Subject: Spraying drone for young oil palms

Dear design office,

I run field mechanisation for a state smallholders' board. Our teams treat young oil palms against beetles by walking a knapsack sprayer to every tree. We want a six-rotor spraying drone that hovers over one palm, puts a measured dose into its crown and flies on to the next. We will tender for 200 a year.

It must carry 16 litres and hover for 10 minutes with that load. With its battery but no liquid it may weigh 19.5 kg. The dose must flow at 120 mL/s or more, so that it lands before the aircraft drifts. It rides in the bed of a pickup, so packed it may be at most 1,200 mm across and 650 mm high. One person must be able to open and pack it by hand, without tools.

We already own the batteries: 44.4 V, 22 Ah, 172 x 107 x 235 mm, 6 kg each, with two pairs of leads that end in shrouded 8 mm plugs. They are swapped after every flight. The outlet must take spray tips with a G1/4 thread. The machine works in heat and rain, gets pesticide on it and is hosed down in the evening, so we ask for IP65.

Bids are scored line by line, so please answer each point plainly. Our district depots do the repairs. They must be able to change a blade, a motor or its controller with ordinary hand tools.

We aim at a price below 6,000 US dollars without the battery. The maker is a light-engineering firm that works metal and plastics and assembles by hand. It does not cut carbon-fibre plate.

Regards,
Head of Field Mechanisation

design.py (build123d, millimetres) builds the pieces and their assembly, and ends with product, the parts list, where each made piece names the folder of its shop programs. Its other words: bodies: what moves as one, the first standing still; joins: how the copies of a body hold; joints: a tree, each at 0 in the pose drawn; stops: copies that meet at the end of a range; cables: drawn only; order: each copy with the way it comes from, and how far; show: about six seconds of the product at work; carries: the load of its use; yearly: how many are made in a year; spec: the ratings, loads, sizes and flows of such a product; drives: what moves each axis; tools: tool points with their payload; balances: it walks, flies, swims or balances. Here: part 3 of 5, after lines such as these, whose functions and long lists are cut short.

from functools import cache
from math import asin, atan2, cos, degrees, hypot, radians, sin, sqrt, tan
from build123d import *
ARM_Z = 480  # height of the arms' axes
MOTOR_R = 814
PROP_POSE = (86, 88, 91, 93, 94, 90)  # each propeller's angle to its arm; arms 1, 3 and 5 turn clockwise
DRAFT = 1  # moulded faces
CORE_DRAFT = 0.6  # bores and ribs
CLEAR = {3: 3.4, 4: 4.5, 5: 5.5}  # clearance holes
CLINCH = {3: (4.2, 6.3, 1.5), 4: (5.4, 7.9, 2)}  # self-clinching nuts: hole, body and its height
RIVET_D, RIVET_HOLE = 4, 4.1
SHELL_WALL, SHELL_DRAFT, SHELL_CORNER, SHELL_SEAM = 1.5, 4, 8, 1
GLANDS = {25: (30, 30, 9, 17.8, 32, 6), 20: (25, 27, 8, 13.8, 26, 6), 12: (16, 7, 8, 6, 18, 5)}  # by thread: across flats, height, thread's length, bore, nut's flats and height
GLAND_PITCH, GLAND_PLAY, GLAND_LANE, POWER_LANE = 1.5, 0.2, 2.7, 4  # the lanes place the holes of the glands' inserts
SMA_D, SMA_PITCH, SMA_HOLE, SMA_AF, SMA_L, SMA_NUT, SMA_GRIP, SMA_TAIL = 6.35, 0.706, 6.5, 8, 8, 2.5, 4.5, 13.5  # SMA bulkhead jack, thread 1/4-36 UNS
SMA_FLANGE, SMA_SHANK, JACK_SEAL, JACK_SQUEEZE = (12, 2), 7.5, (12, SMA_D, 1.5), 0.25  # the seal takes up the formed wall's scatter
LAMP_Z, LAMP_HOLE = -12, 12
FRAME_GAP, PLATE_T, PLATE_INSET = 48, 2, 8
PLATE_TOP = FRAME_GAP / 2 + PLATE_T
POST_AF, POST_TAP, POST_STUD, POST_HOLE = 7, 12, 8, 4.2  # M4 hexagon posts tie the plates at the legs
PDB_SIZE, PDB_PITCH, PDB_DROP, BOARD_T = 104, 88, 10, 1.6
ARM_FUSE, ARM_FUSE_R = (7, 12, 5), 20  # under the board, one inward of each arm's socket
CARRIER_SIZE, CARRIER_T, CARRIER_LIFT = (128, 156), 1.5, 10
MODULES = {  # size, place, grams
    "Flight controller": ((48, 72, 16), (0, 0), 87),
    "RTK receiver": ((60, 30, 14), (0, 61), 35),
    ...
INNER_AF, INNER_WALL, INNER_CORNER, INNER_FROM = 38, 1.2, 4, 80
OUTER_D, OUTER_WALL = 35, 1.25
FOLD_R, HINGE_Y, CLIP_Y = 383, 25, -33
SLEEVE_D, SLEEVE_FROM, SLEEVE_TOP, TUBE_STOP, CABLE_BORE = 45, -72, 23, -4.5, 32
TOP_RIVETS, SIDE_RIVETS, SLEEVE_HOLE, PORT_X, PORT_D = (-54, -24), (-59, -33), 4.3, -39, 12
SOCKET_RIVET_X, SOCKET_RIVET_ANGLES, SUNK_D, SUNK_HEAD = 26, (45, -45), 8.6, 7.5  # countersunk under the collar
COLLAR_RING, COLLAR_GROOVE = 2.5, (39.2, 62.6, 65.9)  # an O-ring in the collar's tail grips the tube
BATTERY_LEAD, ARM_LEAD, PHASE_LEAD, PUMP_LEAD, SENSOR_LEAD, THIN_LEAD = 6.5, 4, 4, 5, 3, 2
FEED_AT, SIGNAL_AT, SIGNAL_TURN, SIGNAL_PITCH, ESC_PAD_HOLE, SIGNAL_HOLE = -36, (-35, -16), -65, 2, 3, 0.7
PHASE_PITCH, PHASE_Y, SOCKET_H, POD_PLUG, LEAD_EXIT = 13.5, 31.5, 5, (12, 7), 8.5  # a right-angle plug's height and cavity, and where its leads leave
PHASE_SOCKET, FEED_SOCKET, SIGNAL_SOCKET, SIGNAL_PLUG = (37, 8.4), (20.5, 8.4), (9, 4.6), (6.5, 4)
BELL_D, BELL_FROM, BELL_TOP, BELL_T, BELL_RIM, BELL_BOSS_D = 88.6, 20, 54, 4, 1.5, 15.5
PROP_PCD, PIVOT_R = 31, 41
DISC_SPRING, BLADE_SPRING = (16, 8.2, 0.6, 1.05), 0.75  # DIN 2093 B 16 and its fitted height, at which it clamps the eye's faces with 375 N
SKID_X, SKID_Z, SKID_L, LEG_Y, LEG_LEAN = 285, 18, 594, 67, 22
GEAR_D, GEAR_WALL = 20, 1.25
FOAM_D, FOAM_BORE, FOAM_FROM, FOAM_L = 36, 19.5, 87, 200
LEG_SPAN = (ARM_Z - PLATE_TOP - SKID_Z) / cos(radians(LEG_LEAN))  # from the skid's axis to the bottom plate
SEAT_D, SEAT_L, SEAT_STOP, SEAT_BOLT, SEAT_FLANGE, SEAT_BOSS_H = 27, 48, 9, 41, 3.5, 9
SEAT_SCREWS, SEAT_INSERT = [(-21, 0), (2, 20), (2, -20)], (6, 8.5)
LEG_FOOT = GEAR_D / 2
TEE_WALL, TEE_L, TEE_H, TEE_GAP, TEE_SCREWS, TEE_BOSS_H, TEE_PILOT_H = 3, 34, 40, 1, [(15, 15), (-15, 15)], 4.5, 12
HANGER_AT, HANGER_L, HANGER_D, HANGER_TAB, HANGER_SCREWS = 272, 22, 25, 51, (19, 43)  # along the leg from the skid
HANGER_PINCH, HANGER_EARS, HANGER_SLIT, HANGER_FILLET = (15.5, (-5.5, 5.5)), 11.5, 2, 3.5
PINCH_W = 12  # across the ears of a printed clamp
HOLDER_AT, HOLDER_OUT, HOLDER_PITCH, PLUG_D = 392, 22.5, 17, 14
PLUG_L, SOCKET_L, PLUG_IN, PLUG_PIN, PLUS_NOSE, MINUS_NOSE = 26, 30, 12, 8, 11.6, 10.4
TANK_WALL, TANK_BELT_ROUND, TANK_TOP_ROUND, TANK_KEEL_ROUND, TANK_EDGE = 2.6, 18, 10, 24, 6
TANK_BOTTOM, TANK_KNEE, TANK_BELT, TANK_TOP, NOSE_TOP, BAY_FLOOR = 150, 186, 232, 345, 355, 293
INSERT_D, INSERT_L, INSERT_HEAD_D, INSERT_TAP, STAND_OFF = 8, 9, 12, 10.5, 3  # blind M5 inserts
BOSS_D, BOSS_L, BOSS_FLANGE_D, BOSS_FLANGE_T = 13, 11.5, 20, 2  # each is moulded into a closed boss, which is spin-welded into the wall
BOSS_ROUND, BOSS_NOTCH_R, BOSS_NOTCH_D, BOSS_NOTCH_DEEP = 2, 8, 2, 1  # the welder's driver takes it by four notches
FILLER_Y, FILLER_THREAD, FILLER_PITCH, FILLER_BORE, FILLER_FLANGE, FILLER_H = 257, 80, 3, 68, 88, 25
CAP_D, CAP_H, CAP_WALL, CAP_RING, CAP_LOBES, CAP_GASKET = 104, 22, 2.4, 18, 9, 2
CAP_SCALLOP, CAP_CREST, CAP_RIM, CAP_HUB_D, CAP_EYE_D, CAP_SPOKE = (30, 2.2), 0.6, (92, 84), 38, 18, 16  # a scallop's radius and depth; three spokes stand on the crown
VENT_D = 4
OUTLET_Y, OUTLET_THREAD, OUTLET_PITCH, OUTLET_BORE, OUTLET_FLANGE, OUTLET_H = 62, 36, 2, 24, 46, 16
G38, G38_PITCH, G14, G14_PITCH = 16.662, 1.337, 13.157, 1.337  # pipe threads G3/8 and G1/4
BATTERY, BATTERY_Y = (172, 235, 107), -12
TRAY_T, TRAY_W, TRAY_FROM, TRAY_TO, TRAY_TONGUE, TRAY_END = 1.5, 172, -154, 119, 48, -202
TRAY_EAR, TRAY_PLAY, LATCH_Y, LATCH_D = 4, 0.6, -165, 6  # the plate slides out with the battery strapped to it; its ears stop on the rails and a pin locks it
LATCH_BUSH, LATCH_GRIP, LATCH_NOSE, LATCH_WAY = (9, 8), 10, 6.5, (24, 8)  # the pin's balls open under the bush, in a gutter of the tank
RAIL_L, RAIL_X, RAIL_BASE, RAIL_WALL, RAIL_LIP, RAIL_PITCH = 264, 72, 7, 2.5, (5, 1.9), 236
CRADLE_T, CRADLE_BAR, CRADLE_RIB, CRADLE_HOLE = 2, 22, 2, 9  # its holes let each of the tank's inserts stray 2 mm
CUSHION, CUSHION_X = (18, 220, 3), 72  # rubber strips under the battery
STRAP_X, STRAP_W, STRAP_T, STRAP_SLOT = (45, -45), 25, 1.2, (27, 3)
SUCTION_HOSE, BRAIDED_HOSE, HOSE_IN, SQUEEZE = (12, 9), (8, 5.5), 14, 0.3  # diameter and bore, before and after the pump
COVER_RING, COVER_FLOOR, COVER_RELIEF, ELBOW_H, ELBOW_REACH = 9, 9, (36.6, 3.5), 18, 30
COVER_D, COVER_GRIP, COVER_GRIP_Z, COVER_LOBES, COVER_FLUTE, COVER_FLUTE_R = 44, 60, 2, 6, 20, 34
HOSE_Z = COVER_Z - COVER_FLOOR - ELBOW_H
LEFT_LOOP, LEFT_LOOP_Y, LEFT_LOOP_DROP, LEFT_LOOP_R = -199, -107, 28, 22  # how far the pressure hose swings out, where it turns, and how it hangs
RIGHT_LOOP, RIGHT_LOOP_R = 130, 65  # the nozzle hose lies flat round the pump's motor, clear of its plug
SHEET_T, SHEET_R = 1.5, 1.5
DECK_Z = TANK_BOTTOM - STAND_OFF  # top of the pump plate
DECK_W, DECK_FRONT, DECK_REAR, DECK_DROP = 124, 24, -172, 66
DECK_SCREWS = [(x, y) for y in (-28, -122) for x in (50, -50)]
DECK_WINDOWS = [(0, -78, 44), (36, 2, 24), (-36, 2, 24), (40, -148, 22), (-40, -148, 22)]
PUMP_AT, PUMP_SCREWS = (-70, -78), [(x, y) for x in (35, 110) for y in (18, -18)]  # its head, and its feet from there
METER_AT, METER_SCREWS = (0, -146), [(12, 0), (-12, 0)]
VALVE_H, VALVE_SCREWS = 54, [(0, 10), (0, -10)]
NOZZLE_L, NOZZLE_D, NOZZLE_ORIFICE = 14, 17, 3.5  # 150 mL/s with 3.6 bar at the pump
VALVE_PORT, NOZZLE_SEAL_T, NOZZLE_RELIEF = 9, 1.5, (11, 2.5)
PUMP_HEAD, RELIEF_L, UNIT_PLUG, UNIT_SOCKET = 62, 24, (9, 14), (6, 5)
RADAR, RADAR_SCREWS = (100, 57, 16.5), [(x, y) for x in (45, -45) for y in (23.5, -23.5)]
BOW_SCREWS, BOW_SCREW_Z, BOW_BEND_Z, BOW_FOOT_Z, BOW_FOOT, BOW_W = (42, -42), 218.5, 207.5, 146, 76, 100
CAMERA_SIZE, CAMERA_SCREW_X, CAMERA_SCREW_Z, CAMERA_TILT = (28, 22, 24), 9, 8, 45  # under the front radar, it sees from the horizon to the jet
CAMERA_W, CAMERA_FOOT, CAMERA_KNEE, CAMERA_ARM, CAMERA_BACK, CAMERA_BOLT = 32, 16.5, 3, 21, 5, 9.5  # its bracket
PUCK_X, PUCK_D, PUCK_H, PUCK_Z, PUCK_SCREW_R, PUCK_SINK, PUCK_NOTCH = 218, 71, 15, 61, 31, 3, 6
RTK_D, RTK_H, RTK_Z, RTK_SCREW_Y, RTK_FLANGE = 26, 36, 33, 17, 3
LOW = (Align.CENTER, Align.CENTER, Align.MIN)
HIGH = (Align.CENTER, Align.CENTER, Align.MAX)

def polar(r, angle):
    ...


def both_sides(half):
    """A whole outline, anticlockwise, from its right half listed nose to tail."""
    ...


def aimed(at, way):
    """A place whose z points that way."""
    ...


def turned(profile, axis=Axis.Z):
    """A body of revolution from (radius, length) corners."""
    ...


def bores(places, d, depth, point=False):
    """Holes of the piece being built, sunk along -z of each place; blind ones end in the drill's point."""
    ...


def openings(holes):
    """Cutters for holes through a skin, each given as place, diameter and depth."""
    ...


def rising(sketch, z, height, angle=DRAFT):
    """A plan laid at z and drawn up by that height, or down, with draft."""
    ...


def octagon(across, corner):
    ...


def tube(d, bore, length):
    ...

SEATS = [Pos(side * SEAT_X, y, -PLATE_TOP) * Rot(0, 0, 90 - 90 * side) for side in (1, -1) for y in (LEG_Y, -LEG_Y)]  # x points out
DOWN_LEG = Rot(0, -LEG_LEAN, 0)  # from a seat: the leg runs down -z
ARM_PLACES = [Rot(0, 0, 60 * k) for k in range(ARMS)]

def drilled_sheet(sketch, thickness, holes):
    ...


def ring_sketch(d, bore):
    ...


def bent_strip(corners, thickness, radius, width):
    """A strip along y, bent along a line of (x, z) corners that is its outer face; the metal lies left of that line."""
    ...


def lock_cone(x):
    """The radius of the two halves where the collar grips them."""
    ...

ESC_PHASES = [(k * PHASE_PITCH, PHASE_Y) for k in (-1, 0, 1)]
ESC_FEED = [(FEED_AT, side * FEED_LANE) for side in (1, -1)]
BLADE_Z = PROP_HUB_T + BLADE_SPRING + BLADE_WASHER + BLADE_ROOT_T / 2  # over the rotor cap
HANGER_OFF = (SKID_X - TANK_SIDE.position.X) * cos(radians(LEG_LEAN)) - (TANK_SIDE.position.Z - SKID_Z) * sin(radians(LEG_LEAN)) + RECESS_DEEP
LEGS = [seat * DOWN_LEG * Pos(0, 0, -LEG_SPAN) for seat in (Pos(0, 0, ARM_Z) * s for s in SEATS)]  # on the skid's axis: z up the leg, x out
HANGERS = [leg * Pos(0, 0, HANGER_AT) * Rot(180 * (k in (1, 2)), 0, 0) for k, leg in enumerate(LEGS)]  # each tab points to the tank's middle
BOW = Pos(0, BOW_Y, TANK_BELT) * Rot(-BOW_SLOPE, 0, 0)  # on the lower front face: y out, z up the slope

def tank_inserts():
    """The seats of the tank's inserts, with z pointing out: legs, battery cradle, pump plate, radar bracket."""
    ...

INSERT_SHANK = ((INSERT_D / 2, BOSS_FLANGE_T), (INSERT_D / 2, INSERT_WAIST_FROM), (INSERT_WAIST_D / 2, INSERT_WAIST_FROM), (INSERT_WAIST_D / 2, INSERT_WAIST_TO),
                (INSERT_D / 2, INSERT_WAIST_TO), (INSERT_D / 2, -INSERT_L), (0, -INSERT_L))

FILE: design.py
@cache
def make_tank_boss():
    """z = 0 is the tank's face, where its flange melts in; the spigot centres it, and its closed end keeps the liquid from the insert."""
    lean, flange = tan(radians(DRAFT)), BOSS_FLANGE_D / 2
    with BuildPart() as part:
        with BuildSketch(Plane.XZ):
            Polygon((0, -BOSS_L), (BOSS_D / 2 - (BOSS_L - TANK_WALL) * lean, -BOSS_L), (BOSS_D / 2, -TANK_WALL), (BOSS_D / 2, 0), (flange, 0), (flange, BOSS_FLANGE_T), *INSERT_SHANK, align=None)
        revolve(axis=Axis.Z)
        fillet(part.edges().group_by(Axis.Z)[0], BOSS_ROUND)
        with BuildSketch(Plane.XY.offset(BOSS_FLANGE_T)):
            with PolarLocations(BOSS_NOTCH_R, 4, 45):
                Circle(BOSS_NOTCH_D / 2)
        extrude(amount=-BOSS_NOTCH_DEEP, mode=Mode.SUBTRACT)
    return part.part


def spigot_profile(thread, bore, flange, height):
    """A threaded neck that is spin-welded into the tank; z = 0 is the tank's face. Outside, then inside."""
    return (((thread / 2 - 1.5, height), (thread / 2, height - 1.5), (thread / 2, 3), (flange / 2, 3), (flange / 2, 0), (bore / 2 + 3, 0), (bore / 2 + 3, -TANK_WALL)),
            ((bore / 2 + 0.5, height), (bore / 2, height - 0.5), (bore / 2, -TANK_WALL)))


FILLER_PROFILE = spigot_profile(FILLER_THREAD, FILLER_BORE, FILLER_FLANGE, FILLER_H)
OUTLET_PROFILE = spigot_profile(OUTLET_THREAD, OUTLET_BORE, OUTLET_FLANGE, OUTLET_H)


@cache
def make_filler_neck():
    return turned((*FILLER_PROFILE[0], *FILLER_PROFILE[1][::-1]))


@cache
def make_outlet_neck():
    return turned((*OUTLET_PROFILE[0], *OUTLET_PROFILE[1][::-1]))


def lobed(d):
    with BuildSketch() as sketch:
        Circle(d / 2)
        with PolarLocations(CAP_D / 2 + CAP_SCALLOP[0] - CAP_SCALLOP[1], CAP_LOBES):
            Circle(CAP_SCALLOP[0] + (CAP_D - d) / 2, mode=Mode.SUBTRACT)
    return sketch.sketch


def filler_cap_body(bore):
    """z = 0 is the underside of its crown. A lobed skirt for the hand stands round the threaded ring."""
    with BuildSketch() as crest:
        add(ring_sketch(*CAP_RIM))
        with PolarLocations(0, 3):
            Rectangle(sum(CAP_RIM) / 4, CAP_SPOKE, align=(Align.MIN, Align.CENTER))
        Circle(CAP_HUB_D / 2)
        Circle(CAP_EYE_D / 2, mode=Mode.SUBTRACT)
    with BuildPart() as part:
        add(rising(lobed(CAP_D), CAP_WALL - CAP_H, CAP_H))
        chamfer(part.faces().sort_by(Axis.Z)[-1].edges(), 1.2)
        add(rising(lobed(CAP_D - 2 * CAP_WALL), CAP_WALL - CAP_H, CAP_H - CAP_WALL), mode=Mode.SUBTRACT)
        add(turned(((bore / 2 - 0.3, 0), (FILLER_THREAD / 2 + 2.4, 0), (FILLER_THREAD / 2 + 2.1, -CAP_RING), (bore / 2, -CAP_RING))))
        extrude(Pos(0, 0, CAP_WALL) * crest.sketch, CAP_CREST, dir=(0, 0, 1))
        Cylinder(VENT_D / 2, 10, mode=Mode.SUBTRACT)  # for the vent valve
    return part.part


@cache
def make_filler_cap():
    with BuildPart() as part:
        add(filler_cap_body(FILLER_THREAD))
        add(turned(((0, 0), (FILLER_THREAD / 2, 0), (FILLER_THREAD / 2, -CAP_RING), (0, -CAP_RING))), mode=Mode.SUBTRACT)
    return part.part


CAP_SEAL, OUTLET_SEAL, NOZZLE_SEAL = (FILLER_THREAD + 0.6, FILLER_BORE - 2), (OUTLET_THREAD, OUTLET_BORE + 4), (12, 6)


@cache
def make_cap_seal():
    return drilled_sheet(ring_sketch(*CAP_SEAL), CAP_GASKET, {})


@cache
def make_outlet_seal():
    return drilled_sheet(ring_sketch(*OUTLET_SEAL), CAP_GASKET, {})


@cache
def make_nozzle_seal():
    return drilled_sheet(ring_sketch(*NOZZLE_SEAL), NOZZLE_SEAL_T, {})


COVER_OUTSIDE = ((COVER_D / 2 - 0.5, COVER_RING), (COVER_D / 2, COVER_RING - 0.5), (COVER_D / 2, COVER_GRIP_Z), (COVER_GRIP / 2 - 1, COVER_GRIP_Z), (COVER_GRIP / 2, COVER_GRIP_Z - 1),
                 (COVER_GRIP / 2, 1 - COVER_FLOOR), (COVER_GRIP / 2 - 1, -COVER_FLOOR))
COVER_FLUTES = [polar(COVER_FLUTE_R, 360 / COVER_LOBES * k) for k in range(COVER_LOBES)]
COVER_INSIDE = ((OUTLET_THREAD / 2, COVER_RING), (OUTLET_THREAD / 2, COVER_RELIEF[1]), (COVER_RELIEF[0] / 2, COVER_RELIEF[1]), (COVER_RELIEF[0] / 2, 0), (G38 / 2, 0), (G38 / 2, -COVER_FLOOR))


@cache
def make_outlet_cover():
    with BuildPart() as part:  # lobed for the hand; it takes a G3/8 elbow
        add(turned((*COVER_OUTSIDE, *COVER_INSIDE[::-1])))
        with Locations(*COVER_FLUTES):
            Cylinder(COVER_FLUTE / 2, 3 * COVER_FLOOR, mode=Mode.SUBTRACT)
    return part.part


NOZZLE_SPIGOT = VALVE_PORT - NOZZLE_SEAL_T + SQUEEZE  # its end bears on the seal as its shoulder seats
NOZZLE_OUTSIDE = ((3, -NOZZLE_L), (5, 2 - NOZZLE_L), (5, -6), (NOZZLE_D / 2, -6), (NOZZLE_D / 2, 0), (NOZZLE_RELIEF[0] / 2, 0), (NOZZLE_RELIEF[0] / 2, NOZZLE_RELIEF[1]),
                  (G14 / 2, NOZZLE_RELIEF[1]), (G14 / 2, NOZZLE_SPIGOT - 1), (G14 / 2 - 1, NOZZLE_SPIGOT))
NOZZLE_INSIDE = ((NOZZLE_ORIFICE / 2, -NOZZLE_L), (NOZZLE_ORIFICE / 2, -9 - 0.6 * (3.5 - NOZZLE_ORIFICE / 2)), (3.5, -9), (3.5, NOZZLE_SPIGOT))
NOZZLE_FLATS = 14


@cache
def make_spot_nozzle():
    """A solid-stream tip with a G1/4 thread; z = 0 is its shoulder."""
    with BuildPart() as part:
        add(turned((*NOZZLE_OUTSIDE, *NOZZLE_INSIDE[::-1])))
        Box(40, NOZZLE_FLATS, 60, mode=Mode.INTERSECT)
    return part.part


EAR_Y = BATTERY_Y - RAIL_L / 2 - 0.2  # where the plate's ears meet the rails


def tray_sketch():
    with BuildSketch() as sketch:
        half = [(TRAY_W / 2, TRAY_TO), (TRAY_W / 2, TRAY_FROM), (TRAY_TONGUE / 2 + 6, TRAY_FROM), (TRAY_TONGUE / 2, TRAY_END)]
        Polygon(*both_sides(half), align=None)
        fillet([v for v in sketch.vertices() if v.Y > 0 or abs(v.X) < TRAY_TONGUE], 8)
        with Locations((0, EAR_Y)):
            Rectangle(TRAY_W + 2 * TRAY_EAR, EAR_Y - TRAY_FROM, align=(Align.CENTER, Align.MAX))
        for side in (1, -1):
            with Locations(*[(side * 42, BATTERY_Y + 20 * (k - 4.5)) for k in range(10)]):
                SlotOverall(72, 10, rotation=side * 28, mode=Mode.SUBTRACT)
        with Locations(*[(x, BATTERY_Y + side * (BATTERY[1] + STRAP_SLOT[1]) / 2) for x in STRAP_X for side in (1, -1)]):
            RectangleRounded(*STRAP_SLOT, 0.8, mode=Mode.SUBTRACT)
        with Locations((0, LATCH_Y)):
            Circle(LATCH_D / 2 + 0.3, mode=Mode.SUBTRACT)
    return sketch.sketch


@cache
def make_battery_plate():
    return drilled_sheet(tray_sketch(), TRAY_T, {})


LATCH_TOP = RAIL_BASE - 0.3


@cache
def make_battery_cradle():
    """Both rails and the latch's seat in one frame, so that the plate's fit owes nothing to the tank. Its origin is on the inserts' heads, midway between them."""
    wall, (lip, lip_t), latch = TRAY_W / 2 + TRAY_PLAY, RAIL_LIP, LATCH_Y - BATTERY_Y
    back, slot, boss = wall + RAIL_WALL, RAIL_BASE + TRAY_T + TRAY_PLAY, LATCH_BUSH[0] + 6
    with BuildSketch() as frame:
        Rectangle(2 * back, RAIL_PITCH + CRADLE_BAR)
        RectangleRounded(2 * (RAIL_X - CRADLE_RIB), RAIL_PITCH - CRADLE_BAR, 10, mode=Mode.SUBTRACT)
        with Locations((0, (latch - RAIL_PITCH / 2) / 2)):
            Trapezoid(4 * boss, -latch - RAIL_PITCH / 2, degrees(atan2(-latch - RAIL_PITCH / 2, 1.5 * boss)), rotation=180)
    with BuildPart() as rail:
        with BuildSketch(Plane.XZ):
            Polygon((wall - lip, 0), (back, 0), (back, slot + lip_t), (wall - lip, slot + lip_t), (wall - lip, slot), (wall, slot), (wall, RAIL_BASE), (wall - lip, RAIL_BASE), align=None)
        extrude(amount=RAIL_L / 2, both=True)
        with BuildSketch(Plane.YZ.offset(wall)):  # a lead-in at each end
            with Locations(*[(end * RAIL_L / 2, (RAIL_BASE + slot) / 2) for end in (1, -1)]):
                Ellipse(5, (slot - RAIL_BASE) / 2 + 0.8)
        extrude(amount=-lip, mode=Mode.SUBTRACT)
        with Locations((RAIL_X, 0, -STAND_OFF)):  # a runner under the battery's cushion passes its weight to the tank's floor
            Box(CRADLE_RIB, RAIL_PITCH - CRADLE_BAR, STAND_OFF + RAIL_BASE, align=LOW)
    with BuildPart() as part:
        extrude(frame.sketch, CRADLE_T, dir=(0, 0, 1))
        add([rail.part, Rot(0, 0, 180) * rail.part])
        with GridLocations(2 * RAIL_X, RAIL_PITCH, 2, 2):
            Hole(CRADLE_HOLE / 2)
        with Locations((0, latch, LATCH_TOP)):
            Cylinder(boss / 2, LATCH_BUSH[1], align=HIGH)
            Hole(LATCH_BUSH[0] / 2 + 0.1)
    return part.part


@cache
def make_battery_cushion():
    with BuildSketch() as sketch:
        RectangleRounded(*CUSHION[:2], 4)
    return drilled_sheet(sketch.sketch, CUSHION[2], {})


# The pump plate and the radar bracket are drawn in the aircraft's frame, turned a quarter: their x is the aircraft's y.
QUARTER = Rot(0, 0, 90)
UNDER_DECK = DECK_Z - SHEET_T
DECK_LINE = [(DECK_FRONT, DECK_Z), (DECK_REAR, DECK_Z), (DECK_REAR, DECK_Z - DECK_DROP)]
PUMP = Pos(*PUMP_AT, UNDER_DECK)
METER = Pos(*METER_AT, UNDER_DECK)
VALVE = Pos(0, 0, UNDER_DECK)
DECK_UNITS = [unit * Pos(x, y) for unit, screws in ((PUMP, PUMP_SCREWS), (METER, METER_SCREWS), (VALVE, VALVE_SCREWS)) for x, y in screws]
REAR_RADAR = Pos(0, DECK_REAR, DECK_Z - DECK_DROP + RADAR[1] / 2 + 1.5) * Rot(90, 0, 0)  # z is the way it looks
BOW_FACE = BOW * Pos(0, STAND_OFF + SHEET_T, 0)
BOW_TOP, BOW_BEND = ((BOW_FACE * Pos(0, 0, z - TANK_BELT)).position for z in (BOW_SCREW_Z + 9, BOW_BEND_Z))
BOW_LINE = [(BOW_BEND.Y - BOW_FOOT, BOW_FOOT_Z), (BOW_BEND.Y, BOW_FOOT_Z), (BOW_BEND.Y, BOW_BEND.Z), (BOW_TOP.Y, BOW_TOP.Z)]
FRONT_RADAR = Pos(0, BOW_BEND.Y, BOW_BEND.Z - RADAR[1] / 2 - 2) * Rot(-90, 0, 0)
HEIGHT_RADAR = Pos(0, BOW_BEND.Y - BOW_FOOT + RADAR[1] / 2 + 1, BOW_FOOT_Z) * Rot(180, 0, 0)
radar_nuts = lambda *radars: [radar * Pos(x, y, -SHEET_T) * Rot(180, 0, 0) for radar in radars for x, y in RADAR_SCREWS]
CAMERA_BEND = Vector(BOW_BEND.Y + CAMERA_KNEE, BOW_FOOT_Z - SHEET_T)
CAMERA_LINE = [tuple(corner)[:2] for corner in (CAMERA_BEND - Vector(CAMERA_KNEE + CAMERA_FOOT, 0), CAMERA_BEND, CAMERA_BEND + Vector(polar(CAMERA_ARM, -CAMERA_TILT)))]
CAMERA = Pos(0, CAMERA_BEND.X, CAMERA_BEND.Y) * Rot(-90 - CAMERA_TILT, 0, 0) * Pos(0, CAMERA_SIZE[1] / 2, CAMERA_BACK)  # it hangs by its top
CAMERA_TAPS = [aimed((x, -CAMERA_SIZE[1] / 2, CAMERA_SCREW_Z), (0, -1, 0)) for x in (CAMERA_SCREW_X, -CAMERA_SCREW_X)]
CAMERA_SCREWS = [CAMERA * tap * Pos(0, 0, SHEET_T) for tap in CAMERA_TAPS]
CAMERA_BOLTS = [Pos(x, BOW_BEND.Y - CAMERA_BOLT, BOW_FOOT_Z + SHEET_T) for x in (CAMERA_SCREW_X, -CAMERA_SCREW_X)]


def pump_plate_holes():
    return [*[(Pos(x, y, DECK_Z), CLEAR[5], 3) for x, y in DECK_SCREWS], *[(place * Pos(0, 0, SHEET_T), CLEAR[4], 3) for place in DECK_UNITS],
            *[(place, CLINCH[3][0], 3) for place in radar_nuts(REAR_RADAR)], *[(Pos(x, y, DECK_Z), d, 3) for x, y, d in DECK_WINDOWS],
            (REAR_RADAR, 36, 3)]


def radar_bracket_holes():
    return [*[(place * Pos(0, 0, STAND_OFF + SHEET_T), CLEAR[5], 3) for place in tank_inserts()[-2:]],
            *[(place, CLEAR[3], 3) for place in CAMERA_BOLTS],
            *[(place, CLINCH[3][0], 3) for place in radar_nuts(FRONT_RADAR, HEIGHT_RADAR)], (FRONT_RADAR, 36, 3), (HEIGHT_RADAR, 36, 3)]


def camera_bracket_holes():
    return [*[(place * Pos(0, 0, -SHEET_T), CLINCH[3][0], 3) for place in CAMERA_BOLTS], *[(place, CLEAR[3], 3) for place in CAMERA_SCREWS]]


def bent_bracket(line, width, holes):
    with BuildPart() as part:
        add(bent_strip(line, SHEET_T, SHEET_R, width))
        add(openings([(QUARTER.inverse() * place, d, depth) for place, d, depth in holes]), mode=Mode.SUBTRACT)
    return part.part


@cache
def make_pump_plate():
    return bent_bracket(DECK_LINE, DECK_W, pump_plate_holes())


@cache
def make_radar_bracket():
    return bent_bracket(BOW_LINE, BOW_W, radar_bracket_holes())


@cache
def make_camera_bracket():
    return bent_bracket(CAMERA_LINE, CAMERA_W, camera_bracket_holes())


# ---------------------------------------------------------------- antenna mounts
MAST_PINCH = aimed((0, PINCH_W / 2, -INNER_AF / 2 - 8), (0, 1, 0))
PUCK_SCREWS = [(PUCK_SCREW_R, 0), (-PUCK_SCREW_R, 0)]


@cache
def make_antenna_mast():
    """A slit ring on the inner tube, with a hollow post and a cradle for the puck."""
    with BuildPart() as part:
        with BuildSketch(Plane.YZ):
            add(octagon(INNER_AF + 6, INNER_CORNER + 3))
            with Locations((0, -INNER_AF / 2 - 7)):
                RectangleRounded(PINCH_W, 14, 2)
        extrude(amount=9, both=True)
        add(turned(((0, INNER_AF / 2), (8, INNER_AF / 2), (6, INNER_AF / 2 + 10), (6, PUCK_Z - 12), (14, PUCK_Z - 3), (14, PUCK_Z), (0, PUCK_Z))))
        with BuildSketch(Plane.XY.offset(PUCK_Z)):
            SlotCenterToCenter(2 * PUCK_SCREW_R, 8)
        extrude(amount=-7)
        with BuildSketch(Plane.YZ):
            add(octagon(INNER_AF, INNER_CORNER))
            Rectangle(1.6, 40, align=(Align.CENTER, Align.MAX))
        extrude(amount=10, both=True, mode=Mode.SUBTRACT)
        add(openings([(Pos(0, 0, PUCK_Z), 7, PUCK_Z), (MAST_PINCH, CLEAR[3], 13), *[(Pos(x, y, PUCK_Z), 2.3, 8) for x, y in PUCK_SCREWS]]), mode=Mode.SUBTRACT)
    return part.part


@cache
def make_antenna_saddle():
    """It sits in the port of an inner fold half, between the rivets; z = 0 is that port's face."""
    top = RTK_Z - SLEEVE_TOP
    with BuildPart() as part:
        with BuildSketch(Plane.XY.offset(top)):
            Circle(RTK_D / 2 + 4)
            SlotCenterToCenter(2 * RTK_SCREW_Y, 8, rotation=90)
        extrude(amount=3 - top)
        Cylinder(PORT_D / 2 + 3, 4, align=LOW)
        Cylinder(PORT_D / 2 - 0.15, 4.5, align=HIGH)
        add(openings([(Pos(0, 0, top), 7, 20), *[(Pos(0, side * RTK_SCREW_Y, top), 2.3, 10) for side in (1, -1)]]), mode=Mode.SUBTRACT)
    return part.part


# ---------------------------------------------------------------- landing gear
LEG_L = LEG_SPAN - LEG_FOOT - SEAT_STOP
ON_SEAT = Rot(0, LEG_LEAN, 0)  # a seat is drawn with its leg along -z; this is where its flange lies


def seat_inserts():
    """The room of the inserts, which stand in the mould square to the flange."""
    d, length = SEAT_INSERT
    return [ON_SEAT * Pos(x, y) * turned(((0, 0), (d / 2, 0), (d / 2, -length), (0, -length))) for x, y in SEAT_SCREWS]


@cache
def leg_seat_moulding():
    """Its origin is where the leg's axis meets the bottom plate."""
    feet = [(ON_SEAT * Pos(x, y)).position for x, y in SEAT_SCREWS]
    with BuildSketch() as flange:
        for at, radius in [*[(foot, 7) for foot in feet], (Vector(), SEAT_D / 2 + 1.5)]:
            with Locations((at.X, at.Y)):
                Circle(radius)
        for foot in feet:
            with Locations((foot.X / 2, foot.Y / 2)):
                Rectangle(hypot(foot.X, foot.Y), 13, rotation=degrees(atan2(foot.Y, foot.X)))
    with BuildPart() as part:
        add(rising(flange.sketch, 14, -30))
        split(bisect_by=Plane(ON_SEAT).offset(-SEAT_FLANGE))
        add(turned(((0, 10), (SEAT_D / 2 + 0.5, 10), (SEAT_D / 2 - 0.2, -SEAT_L), (0, -SEAT_L))))
        for foot in feet:
            with Locations((foot.X - 1.5, foot.Y, foot.Z + 4)):
                Cone(5.4, 5.8, SEAT_BOSS_H + 5, align=HIGH)
            reach = hypot(foot.X, foot.Y) - 4
            with BuildPart():  # a gusset
                with BuildSketch(Plane((0, 0, 0), x_dir=(foot.X, foot.Y, 0), z_dir=(foot.Y, -foot.X, 0))):
                    Polygon((11, foot.Z + 2), (reach, foot.Z + 2), (reach, foot.Z - SEAT_BOSS_H), (11, -26), align=None)
                extrude(amount=2, both=True)
                with BuildSketch(mode=Mode.PRIVATE) as plan:
                    Rectangle(60, 3.2, rotation=degrees(atan2(foot.Y, foot.X)))
                add(rising(plan.sketch, 14, -45, CORE_DRAFT), mode=Mode.INTERSECT)
        split(bisect_by=Plane(ON_SEAT), keep=Keep.BOTTOM)
        add(turned(((0, 12), (GEAR_D / 2 - 0.8, 12), (GEAR_D / 2 - 1.1, -SEAT_STOP), (GEAR_D / 2 - 0.55, -SEAT_STOP), (GEAR_D / 2 - 0.15, -SEAT_L), (0, -SEAT_L))), mode=Mode.SUBTRACT)
        add(seat_inserts(), mode=Mode.SUBTRACT)
    return part.part


def leg_seat_holes():
    return [(aimed((0, SEAT_D / 2, -SEAT_BOLT), (0, 1, 0)), CLEAR[3], SEAT_D + 1), (aimed((0, 0, -SEAT_L), (0, 0, -1)), GEAR_D + 0.1, SEAT_L - SEAT_STOP)]


@cache
def make_leg_seat():
    with BuildPart() as part:
        add(leg_seat_moulding())
        for place, d, depth in leg_seat_holes():
            add(bores([place], d, depth, point=True), mode=Mode.SUBTRACT)
    return part.part


@cache
def make_leg():
    """Carbon tube; z = 0 is the skid's axis. The hole is drilled through the seat."""
    with BuildPart() as part:
        add(Pos(0, 0, LEG_FOOT) * tube(GEAR_D, GEAR_D - 2 * GEAR_WALL, LEG_L))
        add(openings([(aimed((0, GEAR_D / 2, LEG_SPAN - SEAT_BOLT), (0, 1, 0)), CLEAR[3], GEAR_D + 1)]), mode=Mode.SUBTRACT)
    return part.part


@cache
def make_skid():
    return tube(GEAR_D, GEAR_D - 2 * GEAR_WALL, SKID_L)


@cache
def make_skid_sleeve():
    return tube(FOAM_D, FOAM_BORE, FOAM_L)


@cache
def make_tee_half():
    """The skid lies along x and the leg along y; two of these meet at z = 0."""
    r = GEAR_D / 2 + TEE_WALL
    with BuildSketch() as web:
        Polygon(*[(side * x, y) for side in (1, -1) for x, y in ((TEE_L / 2 - 1, 0), (TEE_SCREWS[0][0] + 3, TEE_SCREWS[0][1] + 2), (r - 1, TEE_H - 3))[::side]], align=None)
    with BuildPart() as part:
        add(turned(((0, -TEE_L / 2), (r - 1, -TEE_L / 2), (r, 1.5 - TEE_L / 2), (r, TEE_L / 2 - 1.5), (r - 1, TEE_L / 2), (0, TEE_L / 2)), Axis.X))
        add(turned(((0, 0), (r - 0.2, 0), (r - 0.2, TEE_H - 1.5), (r - 1.2, TEE_H), (0, TEE_H)), Axis.X), rotation=(0, 0, 90))
        add(rising(web.sketch, 0, TEE_WALL + 0.5))
        for at, height in zip(TEE_SCREWS, (TEE_BOSS_H, TEE_PILOT_H)):
            with Locations(at):
                Cone(4.2, 3.9, height, align=LOW)
        split(bisect_by=Plane.XY.offset(TEE_GAP / 2))
        Cylinder(GEAR_D / 2, 2 * TEE_L, rotation=(0, 90, 0), mode=Mode.SUBTRACT)
        Cylinder(GEAR_D / 2, TEE_H + 1, rotation=(-90, 0, 0), align=LOW, mode=Mode.SUBTRACT)
        with Locations(TEE_SCREWS[0]):
            Cylinder(1.9, 30, mode=Mode.SUBTRACT)
            with Locations((0, 0, TEE_BOSS_H)):
                Cone(3.6, 3.9, 10, align=LOW, mode=Mode.SUBTRACT)
        with Locations(TEE_SCREWS[1]):  # the other half's screw cuts its thread here
            Cone(1.42, 1.3, TEE_PILOT_H + 1, align=LOW, mode=Mode.SUBTRACT)
    return part.part


def hanger_sketch():
    """A ring on the leg with pinch ears outward, and a foot toward the tank that runs on into a tab."""
    foot = HANGER_OFF - STAND_OFF
    x = 4 + HANGER_FILLET - foot
    throat = Vector(x, -sqrt((HANGER_D / 2 + HANGER_FILLET) ** 2 - x**2))  # the cutter's round between tab and ring
    with BuildSketch() as sketch:
        Circle(HANGER_D / 2)
        with Locations((HANGER_PINCH[0] - 4, 0)):
            Rectangle(16, HANGER_EARS)
        with Locations((-foot, 4)):
            Rectangle(4, HANGER_TAB + 3, align=(Align.MIN, Align.MAX))
        Polygon((-foot, 4), (-foot, throat.Y), throat, (0, 0), (0, 4), align=None)
        with Locations(throat):
            Circle(HANGER_FILLET, mode=Mode.SUBTRACT)
        fillet([v for v in sketch.vertices() if abs(hypot(v.X, v.Y) - HANGER_D / 2) < 0.01 and v.Y > -6 and abs(v.Y) > 1], HANGER_FILLET)
        fillet([v for v in sketch.vertices() if v.X > HANGER_PINCH[0] + 3.9 or v.X < 0.01 - foot or v.Y < 1.1 - HANGER_TAB], 1)
        Circle(GEAR_D / 2, mode=Mode.SUBTRACT)
    return sketch.sketch


HANGER_PINCHES = [aimed((HANGER_PINCH[0], HANGER_EARS / 2, z), (0, 1, 0)) for z in HANGER_PINCH[1]]
HANGER_EYES = [Pos(STAND_OFF + 4 - HANGER_OFF, -y, 0) * Rot(0, 90, 0) for y in HANGER_SCREWS]


@cache
def make_tank_bracket():
    with BuildPart() as part:
        extrude(hanger_sketch(), HANGER_L / 2, both=True)
        Box(30, HANGER_SLIT, 30, align=(Align.MIN, Align.CENTER, Align.CENTER), mode=Mode.SUBTRACT)
        add(openings([*[(place, 3, 13) for place in HANGER_PINCHES], *[(eye, CLEAR[5], 5) for eye in HANGER_EYES]]), mode=Mode.SUBTRACT)
        add(openings([(place, CLEAR[3], 5.5) for place in HANGER_PINCHES]), mode=Mode.SUBTRACT)
    return part.part


HOLDER_BORES = [aimed((HOLDER_OUT, 0, side * HOLDER_PITCH / 2), (0, 1, 0)) for side in (1, -1)]
HOLDER_PINCHES = [aimed((-17.5, PINCH_W / 2, z), (0, 1, 0)) for z in HANGER_PINCH[1]]


@cache
def make_plug_holder():
    """A slit ring on a rear leg that carries two battery sockets."""
    with BuildPart() as part:
        with Locations((HOLDER_OUT - 1, 0, 0)):
            Box(PLUG_D + 7, 26, HOLDER_PITCH + PLUG_D + 5)
        fillet(part.edges().filter_by(Axis.Y), 4)
        Cylinder(GEAR_D / 2 + 4, 22)
        with Locations((-16, 0, 0)):
            Box(13, PINCH_W, 21)
        Cylinder(GEAR_D / 2, 40, mode=Mode.SUBTRACT)
        Box(30, 1.6, 40, align=(Align.MAX, Align.CENTER, Align.CENTER), mode=Mode.SUBTRACT)
        add(openings([*[(place * Pos(0, 0, 13), PLUG_D, 27) for place in HOLDER_BORES], *[(place, CLEAR[3], 13) for place in HOLDER_PINCHES]]), mode=Mode.SUBTRACT)
    return part.part


# ---------------------------------------------------------------- bought parts
@cache
def socket_screw(d, length, button=False):
    """ISO 4762, or ISO 7380 with a button head."""
    head, high, key = ({3: (5.7, 1.65, 2), 4: (7.6, 2.2, 2.5), 5: (9.5, 2.75, 3)} if button else {3: (5.5, 3, 2.5), 4: (7, 4, 3), 5: (8.5, 5, 4)})[d]
    crown = ((head / 2, 0.15 * high), (0.43 * head, 0.55 * high), (0.27 * head, high)) if button else ((head / 2, 0.9 * high), (0.45 * head, high))
    with BuildPart() as part:
        add(turned(((0, -length), (0.38 * d, -length), (d / 2, 0.12 * d - length), (d / 2, 0), (head / 2, 0), *crown, (0, high))))
        with BuildSketch(Plane.XY.offset(high)):
            RegularPolygon(key / 2, 6, major_radius=False)
        extrude(amount=-0.55 * high, mode=Mode.SUBTRACT)
    return part.part


def button_screw(d, length):
    return socket_screw(d, length, True)


@cache
def tapping_screw(d, length):
    head, high = {2.9: (5.6, 2.4), 3.5: (7, 2.6)}[d]  # ISO 7049
    with BuildPart() as part:
        add(turned(((0, -length), (0.1 * d, -length), (d / 2, 0.8 * d - length), (d / 2, 0), (head / 2, 0), (head / 2, 0.6 * high), (head / 3, high), (0, high))))
        with Locations((0, 0, high)):
            Box(d, 0.7, high, mode=Mode.SUBTRACT)
            Box(0.7, d, high, mode=Mode.SUBTRACT)
    return part.part


@cache
def hexagon(across, height, bore, collar=0):
    with BuildPart() as part:
        with BuildSketch():
            RegularPolygon(across / 2, 6, major_radius=False)
        extrude(amount=height)
        if collar:
            add(turned(((0, height), (0.47 * across, height), (0.4 * across, collar), (0, collar))))
        if bore:
            Cylinder(bore / 2, 4 * height, mode=Mode.SUBTRACT)
    return part.part


def lock_nut(d):
    across, height, collar = {3: (5.5, 2.4, 4), 4: (7, 3.2, 5), 5: (8, 4.7, 6.2)}[d]  # ISO 10511
    return hexagon(across, height, d, collar)


def make_blind_rivet():
    grip, r = 5.3, RIVET_D / 2
    return turned(((1.2, 0.5), (1.2, 1.7), (2.7, 1.4), (4.2, 0.6), (4.2, 0), (r, 0), (r, -grip), (2.9, -grip - 1.6), (2.15, -grip - 4), (0, -grip - 4), (0, 0.5)))


def make_sunk_rivet():
    sunk, grip, r = (SUNK_D - SUNK_HEAD) / 2, lock_cone(SOCKET_RIVET_X) - OUTER_D / 2 + OUTER_WALL + 0.2, RIVET_D / 2
    return turned(((0, -sunk), (SUNK_HEAD / 2, -sunk), (r, r - SUNK_D / 2), (r, -grip), (2.9, -grip - 1.6), (2.15, -grip - 4), (0, -grip - 4)))

@cache
def make_seat_post():
    """Tapped above, with a stud below."""
    with BuildPart() as part:
        add(hexagon(POST_AF, FRAME_GAP, 0))
        add(bores([Pos(0, 0, FRAME_GAP)], 4, POST_TAP), mode=Mode.SUBTRACT)
        Cylinder(2, POST_STUD, align=HIGH)
    return part.part


def make_tank_insert():
    """Its knurl is left out"""
    head, floor = INSERT_HEAD_D / 2, STAND_OFF - INSERT_TAP
    return turned(((2.5, STAND_OFF), (head, STAND_OFF), (head, BOSS_FLANGE_T), *INSERT_SHANK, (0, floor), (2.5, floor)))


def make_latch_pin():
    """Its balls are left out"""
    r, reach = LATCH_D / 2 - 0.02, LATCH_GRIP + LATCH_NOSE
    return turned(((0, -reach), (r - 1, -reach), (r, 1 - reach), (r, 0), (5, 0), (5, 2), (4, 4), (4, 12), (6.5, 15), (6.5, 17), (2.5, 17), (2.5, 20), (0, 20)))


def make_blade_spring():
    """A cone, drawn at its free height."""
    d, bore, thick, free = DISC_SPRING
    return turned(((d / 2, 0), (d / 2, thick), (bore / 2, free), (bore / 2, free - thick)))


def make_collar_ring():
    with BuildPart() as part:
        Torus((OUTER_D + COLLAR_RING) / 2, COLLAR_RING / 2)
    return part.part


def whip(length):
    """A rubber-clad dipole whose foot is an SMA coupling nut."""
    with BuildPart() as part:
        add(turned(((0, 0), (SMA_AF / 2, 0), (SMA_AF / 2, 6), (5.5, 7), (5.5, 12), (4.5, 20), (3, length - 1.5), (1.8, length), (0, length))))
        add(hexagon(SMA_AF + 0.1, 6, 0))
        Cylinder(SMA_D / 2, SMA_GRIP, align=LOW, mode=Mode.SUBTRACT)
    return part.part


def make_antenna_jack():
    """z = 0 is under its flange, outside the shell; the lead is crimped into its tail."""
    with BuildPart() as part:
        add(turned(((0, SMA_L), (SMA_D / 2, SMA_L), (SMA_D / 2, -SMA_SHANK), (2, -SMA_SHANK), (2, -SMA_TAIL), (0, -SMA_TAIL))))
        add(hexagon(*SMA_FLANGE, 0))
    return part.part


@cache
def gland(d, leads):
    """Body, sealing ring, dome nut and slit insert as one, with a hole (x, y, diameter) for each lead; z = 0 is the shell's outside"""
    across, height, reach, bore = GLANDS[d][:4]
    with BuildPart() as part:
        add(turned(((bore / 2, -reach), (d / 2 - 0.7, -reach), (d / 2, 0.7 - reach), (d / 2, 0), (0.48 * across, 0), (0.48 * across, 0.7 * height), (0.42 * across, 0.9 * height),
                    (bore / 2 + 0.8, height), (bore / 2, height), (bore / 2, height - 2), (0, height - 2), (0, 7), (bore / 2, 7))))
        add([Pos(0, 0, 1) * hexagon(across, 6, d), Pos(0, 0, 8) * hexagon(across, 0.64 * height - 8, d)])
        add([bore for x, y, size in leads for bore in bores([Pos(x, y, height)], size, height)], mode=Mode.SUBTRACT)
    return part.part


def gland_nut(d):
    return hexagon(*GLANDS[d][4:], d)


POWER_LEADS = tuple((0, side * POWER_LANE, BATTERY_LEAD) for side in (1, -1))
SENSOR_LEADS = tuple((x * GLAND_LANE, y * GLAND_LANE, SENSOR_LEAD) for x in (1, -1) for y in (1, -1))
PUMP_LEADS = ((*SENSOR_LEADS[0][:2], PUMP_LEAD), *SENSOR_LEADS[1:])


def make_bay_vent():
    """A membrane that keeps water out and lets the barometer breathe; its passages are left out"""
    across, height, reach = GLANDS[12][:3]
    with BuildPart() as part:
        add(turned(((0, -reach), (6, -reach), (6, 0), (7.5, 0), (7.5, height - 1), (6.5, height), (0, height))))
        add(Pos(0, 0, 1) * hexagon(across, 3, 0))
    return part.part


def clinch_nut(d):
    hole, body, height = CLINCH[d]
    return turned(((d / 2, height), (body / 2, height), (body / 2, 0), (hole / 2, 0), (hole / 2, -0.9), (d / 2, -0.9)))


def make_vent_valve():
    """A rubber duckbill that lets air into the tank and no liquid out; z = 0 is the underside of the cap's crown."""
    r = VENT_D / 2
    return turned(((1, CAP_WALL + 0.8), (3.5, CAP_WALL + 0.8), (3.5, CAP_WALL), (r, CAP_WALL), (r, 0), (2.8, 0), (r, -2), (0.6, -7), (0.2, -7), (1, -2)))


def make_seat_insert():
    d, length = SEAT_INSERT
    return turned(((2, 0), (d / 2, 0), (d / 2, -length), (0, -length), (0, 1 - length), (2, 1 - length)))


def make_port_plug():
    r, grip = PORT_D / 2, SLEEVE_TOP - INNER_AF / 2 + INNER_WALL + 0.1
    return turned(((0, 1.2), (6, 1.1), (7.75, 0.5), (7.75, 0), (r, 0), (r, -grip), (r + 0.8, -grip), (r - 0.5, -grip - 2), (4, -grip - 2), (4, 0), (0, 0)))


def make_skid_plug():
    r = GEAR_D / 2
    return turned(((0, 3), (r - 1, 3), (r, 2), (r, 0), (r - GEAR_WALL, 0), (r - GEAR_WALL, -11), (r - 3, -11), (r - 3, 0), (0, 0)))  # its ribs are drawn as they lie in the tube


def make_status_lamp():
    return turned(((0, 4), (5, 3.4), (8.5, 1.5), (8.5, 0.3), (LAMP_HOLE / 2 - 0.1, 0.3), (LAMP_HOLE / 2 - 0.1, -8), (0, -8)))


@cache
def module(name):
    """A cased board, standing on z = 0."""
    length, width, height = MODULES[name][0]
    with BuildPart() as part:
        with BuildSketch():
            RectangleRounded(length, width, 3)
        extrude(amount=height)
        chamfer(part.faces().sort_by(Axis.Z)[-1].edges(), 1)
    return part.part


@cache
def power_socket(pitch, hole):
    """An XT90 or XT30 socket on its board; one end is bevelled as a key."""
    with BuildPart() as part:
        extrude(keyed(pitch, 0), pitch, dir=(0, 0, 1))
        extrude(keyed(pitch, 0.98), 2 * pitch, dir=(0, 0, 1))
        with Locations((pitch / 2, 0), (-pitch / 2, 0)):
            Cylinder(hole / 2 - 0.1, 3, align=HIGH)
    return part.part


@cache
def make_arm_fuse():
    with BuildPart() as part:
        Box(*ARM_FUSE, align=LOW)
        chamfer(part.faces().sort_by(Axis.Z)[-1].edges(), 0.5)
    return part.part


@cache
def power_plug(pitch):
    with BuildPart() as part:
        extrude(keyed(pitch, 0), 2.2 * pitch, dir=(0, 0, 1))
        extrude(keyed(pitch, 1), pitch, dir=(0, 0, 1), mode=Mode.SUBTRACT)
    return part.part


def keyed(pitch, inset):
    with BuildSketch() as sketch:
        Rectangle(2.15 * pitch - 2 * inset, 1.12 * pitch - 2 * inset)
        chamfer(sketch.vertices().group_by(Axis.X)[0], 0.3 * pitch - 0.6 * inset)
    return sketch.sketch


def pod_outline(size, inset):
    with BuildSketch() as sketch:
        Rectangle(size[0] - 2 * inset, size[1] - 2 * inset)
        chamfer(sketch.vertices().group_by(Axis.X)[0], 0.3 * size[1] - 0.6 * inset)
    return sketch.sketch


def pod_socket(size, cavity, pins):
    """A keyed socket on the controller; its mouth stands clear of the potting."""
    with BuildPart() as part:
        extrude(pod_outline(size, 0), SOCKET_H, dir=(0, 0, 1))
        extrude(pod_outline(size, 0.98), SOCKET_H + cavity, dir=(0, 0, 1))
        for x in pins:
            with Locations((x, 0)):
                Cylinder(ESC_PAD_HOLE / 2 - 0.1, BOARD_T + 0.5, align=HIGH)
    return part.part


@cache
def make_phase_socket():
    return pod_socket(PHASE_SOCKET, POD_PLUG[1], [x for x, _ in ESC_PHASES])


@cache
def make_feed_socket():
    return pod_socket(FEED_SOCKET, POD_PLUG[1], [y for _, y in ESC_FEED])


@cache
def make_signal_socket():
    return pod_socket(SIGNAL_SOCKET, SIGNAL_PLUG[1], [])  # its fine pins are left out


@cache
def pod_plug(size, height, cavity):
    with BuildPart() as part:
        extrude(pod_outline(size, 0), height, dir=(0, 0, 1))
        extrude(pod_outline(size, 1), cavity, dir=(0, 0, 1), mode=Mode.SUBTRACT)
    return part.part


# Plus and minus are of opposite genders, and their noses differ, so that no plug enters the other pole or its own fellow. Every contact lies sunk in its housing.
def nose_end(nose):
    """A sleeve round a female contact, from the housing's shoulder up."""
    return (nose / 2, 0), (nose / 2, PLUG_IN - 0.6), (nose / 2 - 0.6, PLUG_IN), (PLUG_PIN / 2, PLUG_IN), (PLUG_PIN / 2, 1), (0, 1)


def shroud_end(nose):
    """A shroud round a pin, from the housing's floor up."""
    r, pin = PLUG_D / 2 - 0.1, PLUG_PIN / 2 + 0.02
    return (r, PLUG_IN), (nose / 2 + 0.1, PLUG_IN), (nose / 2 + 0.1, 0), (pin, 0), (pin, PLUG_IN - 3), (pin - 1, PLUG_IN - 2), (0, PLUG_IN - 2)


def battery_socket(end):
    r, floor = PLUG_D / 2 - 0.1, SOCKET_L / 2 - PLUG_IN
    return turned(((0, -SOCKET_L / 2), (r, -SOCKET_L / 2), (r, floor), *[(x, floor + z) for x, z in end]))


def battery_plug(end):
    r = PLUG_D / 2 - 0.1
    return turned(((0, PLUG_L), (4.5, PLUG_L), (r, PLUG_L - 9), (r, 0), *[(x, -z) for x, z in end]))


def make_unit_plug():
    (d, length), (nose, deep) = UNIT_PLUG, UNIT_SOCKET
    return turned(((0, -deep), (nose / 2 - 0.4, -deep), (nose / 2 + 0.02, 0.4 - deep), (nose / 2 + 0.02, 0), (d / 2, 0), (d / 2, length - 5), (3, length), (0, length)))


def unit_socket(place):
    return bores([place], *UNIT_SOCKET)


RADAR_PORT = aimed((-RADAR[0] / 2, 0, RADAR[2] / 2), (-1, 0, 0))
CAMERA_PORT = aimed((CAMERA_SIZE[0] / 2, 0, CAMERA_SCREW_Z), (1, 0, 0))


@cache
def make_battery():
    with BuildPart() as part:
        Box(*BATTERY, align=LOW)
        fillet(part.edges(), 5)
    return part.part


@cache
def make_battery_strap():
    """Lengthwise round the battery and through its plate's slots; z = 0 is the plate's underside."""
    high = TRAY_T + CUSHION[2] + BATTERY[2]
    with BuildPart() as part:
        with BuildSketch(Plane.YZ):
            with Locations((0, high / 2)):
                RectangleRounded(BATTERY[1] + 2 * STRAP_T, high + 2 * STRAP_T, STRAP_T)
                Rectangle(BATTERY[1], high, mode=Mode.SUBTRACT)
        extrude(amount=STRAP_W / 2, both=True)
    return part.part


@cache
def make_radar():
    with BuildPart() as part:
        with BuildSketch():
            RectangleRounded(*RADAR[:2], 5)
        extrude(amount=RADAR[2])
        chamfer(part.faces().sort_by(Axis.Z)[-1].edges(), 2)
        with Locations(*RADAR_SCREWS):
            Hole(CLEAR[3] / 2)
        add(unit_socket(RADAR_PORT), mode=Mode.SUBTRACT)
    return part.part


@cache
def make_camera():
    with BuildPart() as part:
        with BuildSketch():
            RectangleRounded(*CAMERA_SIZE[:2], 3)
        extrude(amount=CAMERA_SIZE[2] - 8)
        add(turned(((0, 5), (7.5, 5), (7.5, CAMERA_SIZE[2]), (6, CAMERA_SIZE[2]), (5.5, CAMERA_SIZE[2] - 1.5), (0, CAMERA_SIZE[2] - 0.5))))
        add([*bores(CAMERA_TAPS, 3, 6), *unit_socket(CAMERA_PORT)], mode=Mode.SUBTRACT)
    return part.part


@cache
def make_satellite_puck():
    with BuildPart() as part:
        with BuildSketch():
            Circle(PUCK_D / 2)
            with Locations((2, PUCK_D / 2 - 3.5)):
                Circle(6.5)  # the mark that points forward
        extrude(amount=PUCK_H)
        chamfer(part.faces().sort_by(Axis.Z)[-1].edges(), 1)
        with Locations(*[(x, y, PUCK_H) for x, y in PUCK_SCREWS]):
            CounterBoreHole(1.6, 3, PUCK_SINK, PUCK_H)
        with Locations((0, -PUCK_D / 2, 0)):  # the lead leaves by this notch
            Box(PUCK_NOTCH, 2 * PUCK_NOTCH, 2 * PUCK_H, mode=Mode.SUBTRACT)
    return part.part


@cache
def make_rtk_antenna():
    with BuildPart() as part:
        Cylinder(RTK_D / 2, RTK_H, align=LOW)
        fillet(part.faces().sort_by(Axis.Z)[-1].edges(), 3)
        with BuildSketch():
            Circle(RTK_D / 2 + 3)
            SlotCenterToCenter(2 * RTK_SCREW_Y, 7.5, rotation=90)
            with Locations((0, RTK_SCREW_Y), (0, -RTK_SCREW_Y)):
                Circle(1.6, mode=Mode.SUBTRACT)
        extrude(amount=RTK_FLANGE)
    return part.part


HOSE_DROP = HOSE_Z - UNDER_DECK  # the hoses' height under the pump plate


def push_in_port(at, way, reach, hose=BRAIDED_HOSE):
    """The boss of a push-in port for that hose, and the passage to it."""
    place, r, bore = aimed(at, way), hose[0] / 2, hose[1] / 2
    return (place * turned(((0, 0), (r + 4, 0), (r + 4, reach - 3), (r + 2.5, reach - 3), (r + 2.5, reach), (0, reach))),
            place * turned(((0, -bore), (bore, -bore), (bore, reach - HOSE_IN), (r, reach - HOSE_IN), (r, reach), (0, reach))))


def hung_by(screws):
    return bores([Pos(x, y) for x, y in screws], 4, 6)


PUMP_IN, PUMP_OUT, METER_PORT, VALVE_IN = 47, 41, 32, 28  # how far the ports reach
PUMP_LEAD_PORT, METER_LEAD_PORT, VALVE_LEAD_PORT = aimed((135, 0, HOSE_DROP + 15), (1, 0, 0)), aimed((17, 0, -8), (1, 0, 0)), aimed((-15, 0, -9), (-1, 0, 0))
RELIEF = aimed((0, -PUMP_HEAD / 2, HOSE_DROP), (0, -1, 0))
ARMATURE = ((0, 12), (10, 12), (10, 22), (4, 22), (4, 45), (19, 45), (19, 105), (4, 105), (4, 135), (0, 135))


@cache
def make_pump_body():
    """The head at the origin, the motor along x; z = 0 is its foot."""
    ports = [push_in_port((0, 0, HOSE_DROP), (0, 1, 0), PUMP_IN, SUCTION_HOSE), push_in_port((0, 0, HOSE_DROP), (-1, 0, 0), PUMP_OUT)]
    with BuildPart() as part:
        with BuildSketch(Plane.YZ):
            with Locations((0, HOSE_DROP)):
                RectangleRounded(PUMP_HEAD, PUMP_HEAD, 12)
        extrude(amount=25, both=True)
        with Locations((0, 0, HOSE_DROP - PUMP_HEAD / 2)):  # the pressure switch
            Cylinder(13, 6, align=HIGH)
        with Locations((0, 0, HOSE_DROP)):
            add(turned(((0, 20), (28, 20), (28, 130), (23, 135), (0, 135)), Axis.X))
        with Locations(((PUMP_SCREWS[0][0] + PUMP_SCREWS[2][0]) / 2, 0, 0)):
            Box(89, 48, 8, align=HIGH)
            Box(60, 22, 18, align=HIGH)
        add([boss for boss, _ in ports])
        add([*[bore for _, bore in ports], *hung_by(PUMP_SCREWS), *unit_socket(PUMP_LEAD_PORT), *bores([RELIEF], G14, VALVE_PORT), *bores([RELIEF], 6, PUMP_HEAD / 2)], mode=Mode.SUBTRACT)
        with Locations((0, 0, HOSE_DROP)):
            add(turned(tuple((r and r + (0.03 if r < 5 else 0.5), x + (0.1 if k in (2, 3, 6, 7, 8, 9) else -0.1)) for k, (r, x) in enumerate(ARMATURE)), Axis.X), mode=Mode.SUBTRACT)
    return part.part


@cache
def make_relief_valve():
    """A cartridge in the pump's head that spills the outlet back to the inlet; its poppet and ports are left out"""
    with BuildPart() as part:
        add(turned(((0, 1 - VALVE_PORT), (G14 / 2, 1 - VALVE_PORT), (G14 / 2, 0), (8, 0), (8, RELIEF_L - 5), (5, RELIEF_L - 5), (5, RELIEF_L), (0, RELIEF_L))))
        add(hexagon(19, 7, G14))
    return part.part


def make_pump_shaft():
    return turned(ARMATURE, Axis.X)


@cache
def make_flow_meter():
    ports = [push_in_port((0, 0, HOSE_DROP), (side, 0, 0), METER_PORT) for side in (1, -1)]
    with BuildPart() as part:
        with BuildSketch():
            RectangleRounded(34, 26, 5)
        extrude(amount=HOSE_DROP - 13)
        add([boss for boss, _ in ports])
        add([*[bore for _, bore in ports], *hung_by(METER_SCREWS), *unit_socket(METER_LEAD_PORT)], mode=Mode.SUBTRACT)
    return part.part


@cache
def make_dosing_valve():
    boss, bore = push_in_port((0, 0, HOSE_DROP), (1, 0, 0), VALVE_IN)
    with BuildPart() as part:
        add(turned(((0, 0), (15, 0), (15, -26), (8, -26), (8, -28), (13, -28), (13, -VALVE_H), (0, -VALVE_H))))
        add(boss)
        add([bore, *hung_by(VALVE_SCREWS), *unit_socket(VALVE_LEAD_PORT), *bores([Pos(0, 0, HOSE_DROP)], 7, 8), *bores([Pos(0, 0, VALVE_PORT - VALVE_H)], G14, VALVE_PORT)], mode=Mode.SUBTRACT)
    return part.part


@cache
def make_outlet_elbow():
    """G3/8 to 12 mm hose; the thread points to -z and the hose leaves along +x."""
    boss, bore = push_in_port((0, 0, ELBOW_H), (1, 0, 0), ELBOW_REACH, SUCTION_HOSE)
    with BuildPart() as part:
        add(turned(((0, -8), (G38 / 2, -8), (G38 / 2, 0), (9.5, 0), (9.5, 7), (10.5, 7), (10.5, ELBOW_H + 8), (8, ELBOW_H + 10.5), (0, ELBOW_H + 10.5))))
        add([boss, hexagon(20, 6, G38)])
        add([bore, *bores([Pos(0, 0, ELBOW_H)], 8.4, ELBOW_H + 9)], mode=Mode.SUBTRACT)
    return part.part


@cache
def make_strainer():
    """A thimble that stands in the outlet, with its flange trapped under the neck."""
    r, flange = OUTLET_BORE / 2 - 0.2, CAP_GASKET - SQUEEZE - 0.2
    with BuildPart() as part:
        add(turned(((r - 1.5, 0), (r + 1.9, 0), (r + 1.9, flange), (r, flange), (r, 12), (r - 1, 12), (r - 2, 40), (0, 40), (0, 38.5), (r - 3.5, 38.5))))
        with Locations((0, 0, 27)):  # the mesh is left out of the windows
            Box(30, 8, 18, mode=Mode.SUBTRACT)
            Box(8, 30, 18, mode=Mode.SUBTRACT)
    return part.part


def hose(size, corners, radius):
    """A polyurethane hose laid through those corners, each given as x, y and how far it hangs below the ports."""
    points = [Vector(x, y, HOSE_Z - drop) for x, y, drop in corners]
    with BuildPart() as part:
        with BuildLine() as path:
            FilletPolyline(*points, radius=radius)
        with BuildSketch(Plane(points[0], z_dir=points[1] - points[0])):
            add(ring_sketch(*size))
        sweep(path=path.line)
    return part.part


@cache
def make_suction_hose():
    return hose(SUCTION_HOSE, [(HOSE_IN - ELBOW_REACH, OUTLET_Y, 0), (PUMP_AT[0], OUTLET_Y, 0), (PUMP_AT[0], PUMP_AT[1] + PUMP_IN - HOSE_IN, 0)], 38)


@cache
def make_pressure_hose():
    (x, y), back = PUMP_AT, METER_AT[1]
    return hose(BRAIDED_HOSE, [(x - PUMP_OUT + HOSE_IN, y, 0), (x - PUMP_OUT - HOSE_IN, y, 0), (LEFT_LOOP, LEFT_LOOP_Y, LEFT_LOOP_DROP), (LEFT_LOOP, back, 0), (HOSE_IN - METER_PORT, back, 0)], LEFT_LOOP_R)


@cache
def make_nozzle_hose():
    back = METER_AT[1]
    return hose(BRAIDED_HOSE, [(METER_PORT - HOSE_IN, back, 0), (RIGHT_LOOP, back, 0), (RIGHT_LOOP, 0, 0), (VALVE_IN - HOSE_IN, 0, 0)], RIGHT_LOOP_R)


# ---------------------------------------------------------------- where everything lies
def each(frames, *places):
    return [frame * place for frame in frames for place in places]


up = lambda z: Pos(0, 0, z)
FLIP, ALONG_X = Rot(180, 0, 0), Rot(0, 90, 0)
BODY = up(ARM_Z)
ARM = each([BODY], *ARM_PLACES)
FOLD = each(ARM, Pos(FOLD_R, 0, 0))
POD = each(ARM, Pos(MOTOR_R, 0, 0))
ROTOR = [pod * Rot(0, 0, angle) * up(BELL_TOP) for pod, angle in zip(POD, PROP_POSE)]
BLADES = [Rot(0, 0, turn) * Pos(PIVOT_R, 0, BLADE_Z) for turn in (0, 180)]
RTK_ARM = 3
PORT = Pos(PORT_X, 0, SLEEVE_TOP)
MAST = ARM[0] * Pos(PUCK_X, 0, 0)
PDB_TOP = -PLATE_TOP - PDB_DROP
CARRIER_TOP = PLATE_TOP + CARRIER_LIFT + CARRIER_T
SEAT_AXES = each([BODY], *each(SEATS, DOWN_LEG))
LEG_PINS = [axis * Rot(0, 0, 180 * (k in (1, 2))) for k, axis in enumerate(SEAT_AXES)]  # each bolt goes in from the nose or the tail
TEES = [Location(Plane((0, 0, 0), x_dir=(0, side, 0), z_dir=(side, 0, 0))) for side in (1, -1)]
SKIDS = [Pos(side * SKID_X, 0, SKID_Z) for side in (1, -1)]
HOLDERS = [LEGS[1] * up(HOLDER_AT) * FLIP, LEGS[3] * up(HOLDER_AT)]  # their y points to the tail
BATTERY_SOCKETS = each(HOLDERS, *HOLDER_BORES)  # right lower, right upper, left upper, left lower
INSERTS = tank_inserts()
TRAY = up(BAY_FLOOR + STAND_OFF + RAIL_BASE)
LEG_INSERTS, FITTING_INSERTS = len(HANGERS) * len(HANGER_SCREWS), len(DECK_SCREWS) + len(BOW_SCREWS)
SEAM = BODY * up(-SHELL_SEAM / 2)
OVER = Rot(0, 180, 0)
CAP = Pos(0, FILLER_Y, NOSE_TOP + FILLER_H + CAP_GASKET - SQUEEZE)
